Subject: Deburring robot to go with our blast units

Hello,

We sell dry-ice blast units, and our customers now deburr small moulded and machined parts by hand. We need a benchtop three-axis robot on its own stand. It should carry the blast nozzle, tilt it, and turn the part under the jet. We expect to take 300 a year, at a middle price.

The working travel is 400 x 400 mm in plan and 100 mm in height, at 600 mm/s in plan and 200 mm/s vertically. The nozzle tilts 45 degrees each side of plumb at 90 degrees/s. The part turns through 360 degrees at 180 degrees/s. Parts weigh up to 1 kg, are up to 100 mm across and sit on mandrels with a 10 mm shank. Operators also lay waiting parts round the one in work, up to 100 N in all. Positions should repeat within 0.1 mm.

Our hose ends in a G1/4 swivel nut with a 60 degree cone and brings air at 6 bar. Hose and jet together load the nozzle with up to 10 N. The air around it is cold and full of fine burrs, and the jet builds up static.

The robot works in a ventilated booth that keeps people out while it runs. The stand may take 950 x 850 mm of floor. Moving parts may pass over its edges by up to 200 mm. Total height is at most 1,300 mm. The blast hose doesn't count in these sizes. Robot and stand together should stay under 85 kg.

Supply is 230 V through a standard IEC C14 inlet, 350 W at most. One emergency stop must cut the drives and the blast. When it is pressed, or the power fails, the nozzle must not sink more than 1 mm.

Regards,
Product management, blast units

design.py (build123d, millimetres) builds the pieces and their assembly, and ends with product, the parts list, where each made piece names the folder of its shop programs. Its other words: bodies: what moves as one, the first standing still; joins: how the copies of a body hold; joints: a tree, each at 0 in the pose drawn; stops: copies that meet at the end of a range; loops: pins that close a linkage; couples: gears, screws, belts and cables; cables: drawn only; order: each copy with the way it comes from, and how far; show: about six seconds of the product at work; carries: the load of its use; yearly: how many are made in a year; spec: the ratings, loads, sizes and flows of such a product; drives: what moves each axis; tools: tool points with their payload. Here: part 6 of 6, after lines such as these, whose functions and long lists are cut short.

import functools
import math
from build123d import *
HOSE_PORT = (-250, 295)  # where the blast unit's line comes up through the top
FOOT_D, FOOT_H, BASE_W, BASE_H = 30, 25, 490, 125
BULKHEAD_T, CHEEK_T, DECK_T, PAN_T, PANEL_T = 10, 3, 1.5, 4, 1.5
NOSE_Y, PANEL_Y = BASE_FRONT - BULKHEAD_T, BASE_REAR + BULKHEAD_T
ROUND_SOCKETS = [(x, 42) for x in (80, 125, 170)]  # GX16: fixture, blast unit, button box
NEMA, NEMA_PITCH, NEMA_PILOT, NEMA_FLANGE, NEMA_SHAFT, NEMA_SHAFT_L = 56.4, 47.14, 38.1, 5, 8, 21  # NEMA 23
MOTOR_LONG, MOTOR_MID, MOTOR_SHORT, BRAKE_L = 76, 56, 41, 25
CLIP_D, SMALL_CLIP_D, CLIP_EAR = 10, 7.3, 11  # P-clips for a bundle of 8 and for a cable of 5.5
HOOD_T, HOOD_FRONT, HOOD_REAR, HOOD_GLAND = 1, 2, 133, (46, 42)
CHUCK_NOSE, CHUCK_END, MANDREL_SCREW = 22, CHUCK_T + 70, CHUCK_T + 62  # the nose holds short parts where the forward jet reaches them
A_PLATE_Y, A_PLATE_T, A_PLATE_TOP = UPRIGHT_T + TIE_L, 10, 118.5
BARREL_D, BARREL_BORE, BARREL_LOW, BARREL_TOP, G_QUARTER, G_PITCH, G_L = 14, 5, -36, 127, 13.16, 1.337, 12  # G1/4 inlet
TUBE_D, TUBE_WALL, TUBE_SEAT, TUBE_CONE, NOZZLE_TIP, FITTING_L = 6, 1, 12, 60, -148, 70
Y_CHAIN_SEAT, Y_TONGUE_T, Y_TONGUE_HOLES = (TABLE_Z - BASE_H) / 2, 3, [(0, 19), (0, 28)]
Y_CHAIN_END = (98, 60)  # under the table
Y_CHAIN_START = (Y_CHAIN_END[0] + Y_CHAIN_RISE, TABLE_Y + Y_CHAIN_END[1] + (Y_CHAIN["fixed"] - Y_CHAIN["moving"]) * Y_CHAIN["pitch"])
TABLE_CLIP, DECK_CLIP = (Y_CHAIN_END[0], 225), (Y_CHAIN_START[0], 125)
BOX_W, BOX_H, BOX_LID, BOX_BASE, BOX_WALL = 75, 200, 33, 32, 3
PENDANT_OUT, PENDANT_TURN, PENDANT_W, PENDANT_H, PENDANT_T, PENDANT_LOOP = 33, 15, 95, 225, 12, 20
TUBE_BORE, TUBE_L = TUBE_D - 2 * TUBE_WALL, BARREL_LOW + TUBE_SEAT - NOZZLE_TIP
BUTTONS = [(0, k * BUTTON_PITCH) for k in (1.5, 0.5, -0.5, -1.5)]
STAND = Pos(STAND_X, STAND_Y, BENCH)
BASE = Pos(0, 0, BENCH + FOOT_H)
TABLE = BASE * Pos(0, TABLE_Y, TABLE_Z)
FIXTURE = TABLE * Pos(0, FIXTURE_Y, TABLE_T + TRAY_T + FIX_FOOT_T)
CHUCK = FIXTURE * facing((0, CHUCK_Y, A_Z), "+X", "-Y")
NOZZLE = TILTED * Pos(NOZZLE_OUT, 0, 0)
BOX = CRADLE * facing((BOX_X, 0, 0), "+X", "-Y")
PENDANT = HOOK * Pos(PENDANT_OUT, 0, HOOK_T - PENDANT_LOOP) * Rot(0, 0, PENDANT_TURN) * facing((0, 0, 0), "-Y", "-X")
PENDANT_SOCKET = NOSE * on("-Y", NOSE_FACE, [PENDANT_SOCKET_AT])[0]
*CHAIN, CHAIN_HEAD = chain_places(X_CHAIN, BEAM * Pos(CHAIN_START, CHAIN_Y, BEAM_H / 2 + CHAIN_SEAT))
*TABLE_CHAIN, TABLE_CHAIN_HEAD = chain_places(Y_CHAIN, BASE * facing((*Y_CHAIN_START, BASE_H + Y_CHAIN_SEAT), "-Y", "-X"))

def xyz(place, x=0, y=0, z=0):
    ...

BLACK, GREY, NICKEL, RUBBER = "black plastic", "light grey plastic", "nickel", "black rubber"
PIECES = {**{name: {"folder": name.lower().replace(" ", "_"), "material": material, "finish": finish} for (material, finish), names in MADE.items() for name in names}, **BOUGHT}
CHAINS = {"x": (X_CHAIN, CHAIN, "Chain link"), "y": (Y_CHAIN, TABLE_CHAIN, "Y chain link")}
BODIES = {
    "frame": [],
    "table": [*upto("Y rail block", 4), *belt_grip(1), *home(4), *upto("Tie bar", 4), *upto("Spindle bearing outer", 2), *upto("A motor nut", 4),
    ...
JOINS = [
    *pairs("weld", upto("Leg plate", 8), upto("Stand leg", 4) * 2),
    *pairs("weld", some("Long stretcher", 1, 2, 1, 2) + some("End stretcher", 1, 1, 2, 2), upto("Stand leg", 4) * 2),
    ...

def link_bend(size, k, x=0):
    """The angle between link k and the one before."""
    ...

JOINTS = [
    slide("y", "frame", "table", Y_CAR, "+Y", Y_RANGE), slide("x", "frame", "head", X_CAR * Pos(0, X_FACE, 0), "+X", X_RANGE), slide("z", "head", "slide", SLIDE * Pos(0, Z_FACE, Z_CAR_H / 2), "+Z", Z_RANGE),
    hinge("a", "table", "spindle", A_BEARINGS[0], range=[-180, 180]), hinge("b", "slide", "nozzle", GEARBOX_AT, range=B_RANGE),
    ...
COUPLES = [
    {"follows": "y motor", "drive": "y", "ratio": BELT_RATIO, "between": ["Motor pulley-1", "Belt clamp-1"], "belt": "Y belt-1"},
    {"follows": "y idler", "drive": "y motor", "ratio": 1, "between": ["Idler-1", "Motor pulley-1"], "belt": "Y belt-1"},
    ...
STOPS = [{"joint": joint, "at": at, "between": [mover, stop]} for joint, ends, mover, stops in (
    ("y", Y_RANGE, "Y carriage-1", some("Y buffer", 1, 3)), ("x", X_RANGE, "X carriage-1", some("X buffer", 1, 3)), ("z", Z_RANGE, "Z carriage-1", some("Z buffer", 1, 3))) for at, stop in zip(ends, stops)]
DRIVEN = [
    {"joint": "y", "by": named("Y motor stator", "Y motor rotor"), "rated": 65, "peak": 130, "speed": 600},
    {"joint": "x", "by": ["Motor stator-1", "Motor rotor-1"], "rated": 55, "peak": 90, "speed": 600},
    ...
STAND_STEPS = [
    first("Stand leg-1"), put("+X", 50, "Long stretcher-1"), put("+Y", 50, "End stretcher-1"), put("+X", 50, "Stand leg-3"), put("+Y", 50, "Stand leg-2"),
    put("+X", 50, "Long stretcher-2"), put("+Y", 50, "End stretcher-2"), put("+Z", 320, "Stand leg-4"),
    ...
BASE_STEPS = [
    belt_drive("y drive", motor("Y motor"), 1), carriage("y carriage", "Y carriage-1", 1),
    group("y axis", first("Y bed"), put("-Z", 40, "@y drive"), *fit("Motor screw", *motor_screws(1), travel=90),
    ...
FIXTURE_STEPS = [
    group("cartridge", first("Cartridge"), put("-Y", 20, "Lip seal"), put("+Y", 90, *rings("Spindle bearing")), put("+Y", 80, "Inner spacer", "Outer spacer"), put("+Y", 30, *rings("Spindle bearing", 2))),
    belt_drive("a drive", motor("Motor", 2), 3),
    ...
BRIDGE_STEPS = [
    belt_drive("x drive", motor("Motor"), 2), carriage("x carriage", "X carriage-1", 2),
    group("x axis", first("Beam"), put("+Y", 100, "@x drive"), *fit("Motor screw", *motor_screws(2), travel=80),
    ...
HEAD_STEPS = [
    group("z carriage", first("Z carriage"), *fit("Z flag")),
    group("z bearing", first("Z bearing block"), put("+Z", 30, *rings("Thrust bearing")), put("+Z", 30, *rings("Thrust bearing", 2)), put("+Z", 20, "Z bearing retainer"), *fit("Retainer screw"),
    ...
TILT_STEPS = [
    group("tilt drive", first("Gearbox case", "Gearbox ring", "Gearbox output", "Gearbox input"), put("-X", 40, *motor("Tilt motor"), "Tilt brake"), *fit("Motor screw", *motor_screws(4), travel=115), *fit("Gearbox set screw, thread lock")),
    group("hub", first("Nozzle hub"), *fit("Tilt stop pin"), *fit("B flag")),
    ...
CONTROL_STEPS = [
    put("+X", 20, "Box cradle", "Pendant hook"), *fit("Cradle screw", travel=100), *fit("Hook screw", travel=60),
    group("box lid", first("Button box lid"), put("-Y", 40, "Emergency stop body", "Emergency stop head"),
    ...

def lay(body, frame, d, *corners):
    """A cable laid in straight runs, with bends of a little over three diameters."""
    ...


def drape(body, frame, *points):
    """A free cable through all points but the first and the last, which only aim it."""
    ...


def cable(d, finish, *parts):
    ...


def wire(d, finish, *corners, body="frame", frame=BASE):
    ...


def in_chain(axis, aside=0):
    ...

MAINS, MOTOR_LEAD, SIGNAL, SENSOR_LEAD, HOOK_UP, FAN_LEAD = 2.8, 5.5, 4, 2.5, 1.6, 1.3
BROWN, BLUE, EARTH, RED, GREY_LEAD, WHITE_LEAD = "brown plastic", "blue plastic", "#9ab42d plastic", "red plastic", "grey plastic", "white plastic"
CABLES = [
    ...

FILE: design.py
    # The fixture's cable: clipped to the deck, through the Y chain, clipped under the table, and round the tray's rim into the hood
    cable(MOTOR_LEAD, RUBBER, lay("frame", BASE, MOTOR_LEAD, (ROUND_SOCKETS[0][0], PANEL_Y + PANEL_T + 40, 42), (ROUND_SOCKETS[0][0], PANEL_Y + 60, 42)),
          drape("frame", BASE, (80, 210, 42), (92, 245, 50), (130, 252, 85), (166, 215, 119), (DECK_CLIP[0], 165, 129)),
          lay("frame", BASE, MOTOR_LEAD, *[(DECK_CLIP[0], y, BASE_H + z) for y, z in ((165, SMALL_CLIP_D / 2), (100, SMALL_CLIP_D / 2), (20, Y_CHAIN_SEAT), (Y_CHAIN_START[1] + 5, Y_CHAIN_SEAT))]), in_chain("y"),
          lay("table", TABLE, MOTOR_LEAD, *[(TABLE_CLIP[0], y, -z) for y, z in ((Y_CHAIN_END[1] + 5, Y_CHAIN_SEAT), (130, Y_CHAIN_SEAT), (200, SMALL_CLIP_D / 2), (265, SMALL_CLIP_D / 2))]),
          drape("table", TABLE, (98, 265, -4), (90, 296, 7), (72, 308, 31), (54, 296, 55), (46, 265, 65)),
          lay("table", FIXTURE, MOTOR_LEAD, (HOOD_GLAND[0], HOOD_REAR + 25, HOOD_GLAND[1]), (HOOD_GLAND[0], A_PLATE_Y - MOTOR_MID + 4, HOOD_GLAND[1]), (NEMA / 2, A_PLATE_Y - MOTOR_MID + 4, HOOD_GLAND[1]))),
    # Each contact has its own pair of cores: pause, start, reset, and the two channels of the stop
    *[wire(HOOK_UP, colour, (s * 1.5, 12 - BOX_H / 2, BOX_BASE / 2 + 3), (s * (6.5 + 1.7 * k), 20 - BOX_H / 2, 12.5), (s * (6.5 + 1.7 * k), y, 12.5), (s * (6.5 + 1.7 * k), y, 18), frame=BOX)
      for k, y in enumerate([y for _, y in BUTTONS[:0:-1]] + [BUTTONS[0][1] - 6, BUTTONS[0][1] + 6]) for s, colour in ((-1, RED), (1, BLACK))],
    cable(MOTOR_LEAD, RUBBER, lay("frame", BOX, MOTOR_LEAD, (0, 12 - BOX_H / 2, BOX_BASE / 2 + 3), (0, -BOX_H / 2 - 25, BOX_BASE / 2 + 3)),
          drape("frame", BASE, (315, 61, 400), (322, 75, 325), (325, 95, 205), (300, 130, 87), (282, 162, 8), (250, 205, -18), (200, 250, 5), (172, 240, 38), (170, 190, 42)),
          lay("frame", BASE, MOTOR_LEAD, (ROUND_SOCKETS[2][0], PANEL_Y + 55, 42), (ROUND_SOCKETS[2][0], PANEL_Y + PANEL_T + 40, 42))),
    cable(6, "#e8962e plastic", lay("frame", PENDANT, 6, (0, -PENDANT_H, 0), (0, -PENDANT_H - 8, 0)),
          drape("frame", BASE, (306, 47, 90), (304, 15, 40), (292, -25, -8), (262, -85, -21), (252, -170, -21), (252, -280, -21), (295, -340, -21), (350, -290, -21), (340, -215, -21), (283, -196, -19), (240, -235, -13),
                (250, -330, -15), (255, -440, -21), (190, -505, -19), (70, -555, -38), (-41, -558, -13), (-124, -565, 15), (-168, -552, 20), (-180, -520, 20)),
          lay("frame", PENDANT_SOCKET, 6, (0, 0, 62), (0, 0, 56))),
    # Antistatic blast hose, with a loop that takes all three travels
    cable(22, "#3a3f46 rubber", lay("nozzle", NOZZLE, 22, (0, 0, BARREL_TOP - G_L + FITTING_L), (0, 0, BARREL_TOP + 130)),
          drape("frame", BASE, (-80, -210, 850), (-135, -180, 1040), (-290, 0, 1100), (-420, 170, 900), (-398, 178, 660), (-305, 165, 260), (-292, 149, 100)),
          lay("frame", STAND, 22, (*HOSE_PORT, 110), (*HOSE_PORT, 45))),
]


def chain_move(axis, x, free):
    size, places, _ = CHAINS[axis]
    step = 2 * size["pitch"]
    low = step * (x // step)
    bend = lambda k: link_bend(size, k, low) + (link_bend(size, k, low + step) - link_bend(size, k, low)) * (x - low) / step
    return {f"{axis} chain {k}": bend(k) - link_bend(size, k) for k in range(1, len(places)) if k != size["fixed"] + free}


def go_to(x, y, seconds=0.2):
    return {"move": {"x": x, "y": y, **chain_move("x", x, 4), **chain_move("y", -y, 0)}, "seconds": seconds, "steady": True}


def run(seconds, **joints):
    return {"move": joints, "seconds": seconds}


SHOW = [*[go_to(x, y) for x, y in ((-50, 40), (-100, 80), (-100, 120), (-50, 160), (0, 200), (50, 160), (100, 120), (100, 80), (100, 40), (100, 0), (75, 0))],
        run(0.6, z=-75), run(1, a=180, b=-30), run(2, a=-180, b=10), run(1, a=0, b=0, z=0), go_to(50, 0, 0.15), go_to(0, 0)]

product = {
    "name": "Benchtop gantry robot with tilting blast nozzle and rotary fixture",
    "yearly": 300,
    "pieces": PIECES,
    "bodies": BODIES,
    "joins": JOINS,
    "joints": JOINTS,
    "stops": STOPS,
    "loops": [{"between": [f"x link {len(CHAIN)}", "head"], "at": xyz(CHAIN_HEAD), "axis": [0, 1, 0]}, {"between": [f"y link {len(TABLE_CHAIN)}", "table"], "at": xyz(TABLE_CHAIN_HEAD), "axis": [0, 0, 1]}],
    "couples": COUPLES,
    "drives": DRIVEN,
    "tools": [{"on": "Nozzle tube-1", "at": xyz(NOZZLE, z=NOZZLE_TIP), "payload_kg": 1}, {"on": "Workpiece clamp-1", "at": xyz(CHUCK, z=CHUCK_END + 30), "payload_kg": 1}],
    "cables": CABLES,
    "order": STAND_STEPS + BASE_STEPS + FIXTURE_STEPS + BRIDGE_STEPS + HEAD_STEPS + TILT_STEPS + CONTROL_STEPS,
    "show": SHOW,
    "carries": [{"on": ["Tray-1"], "newtons": 100}],
    "spec": {"grams": 73000, "volts": 230, "watts": 350, "mates": [["Nozzle barrel-1", "G1/4"], ["Z motor plate-1", "NEMA 23"]],
             "flows": [{"of": "air", "bar": 6, "in": xyz(NOZZLE, z=BARREL_TOP - G_L + FITTING_L - 2), "out": xyz(NOZZLE, z=NOZZLE_TIP + 2), "bore": TUBE_BORE}]},
}
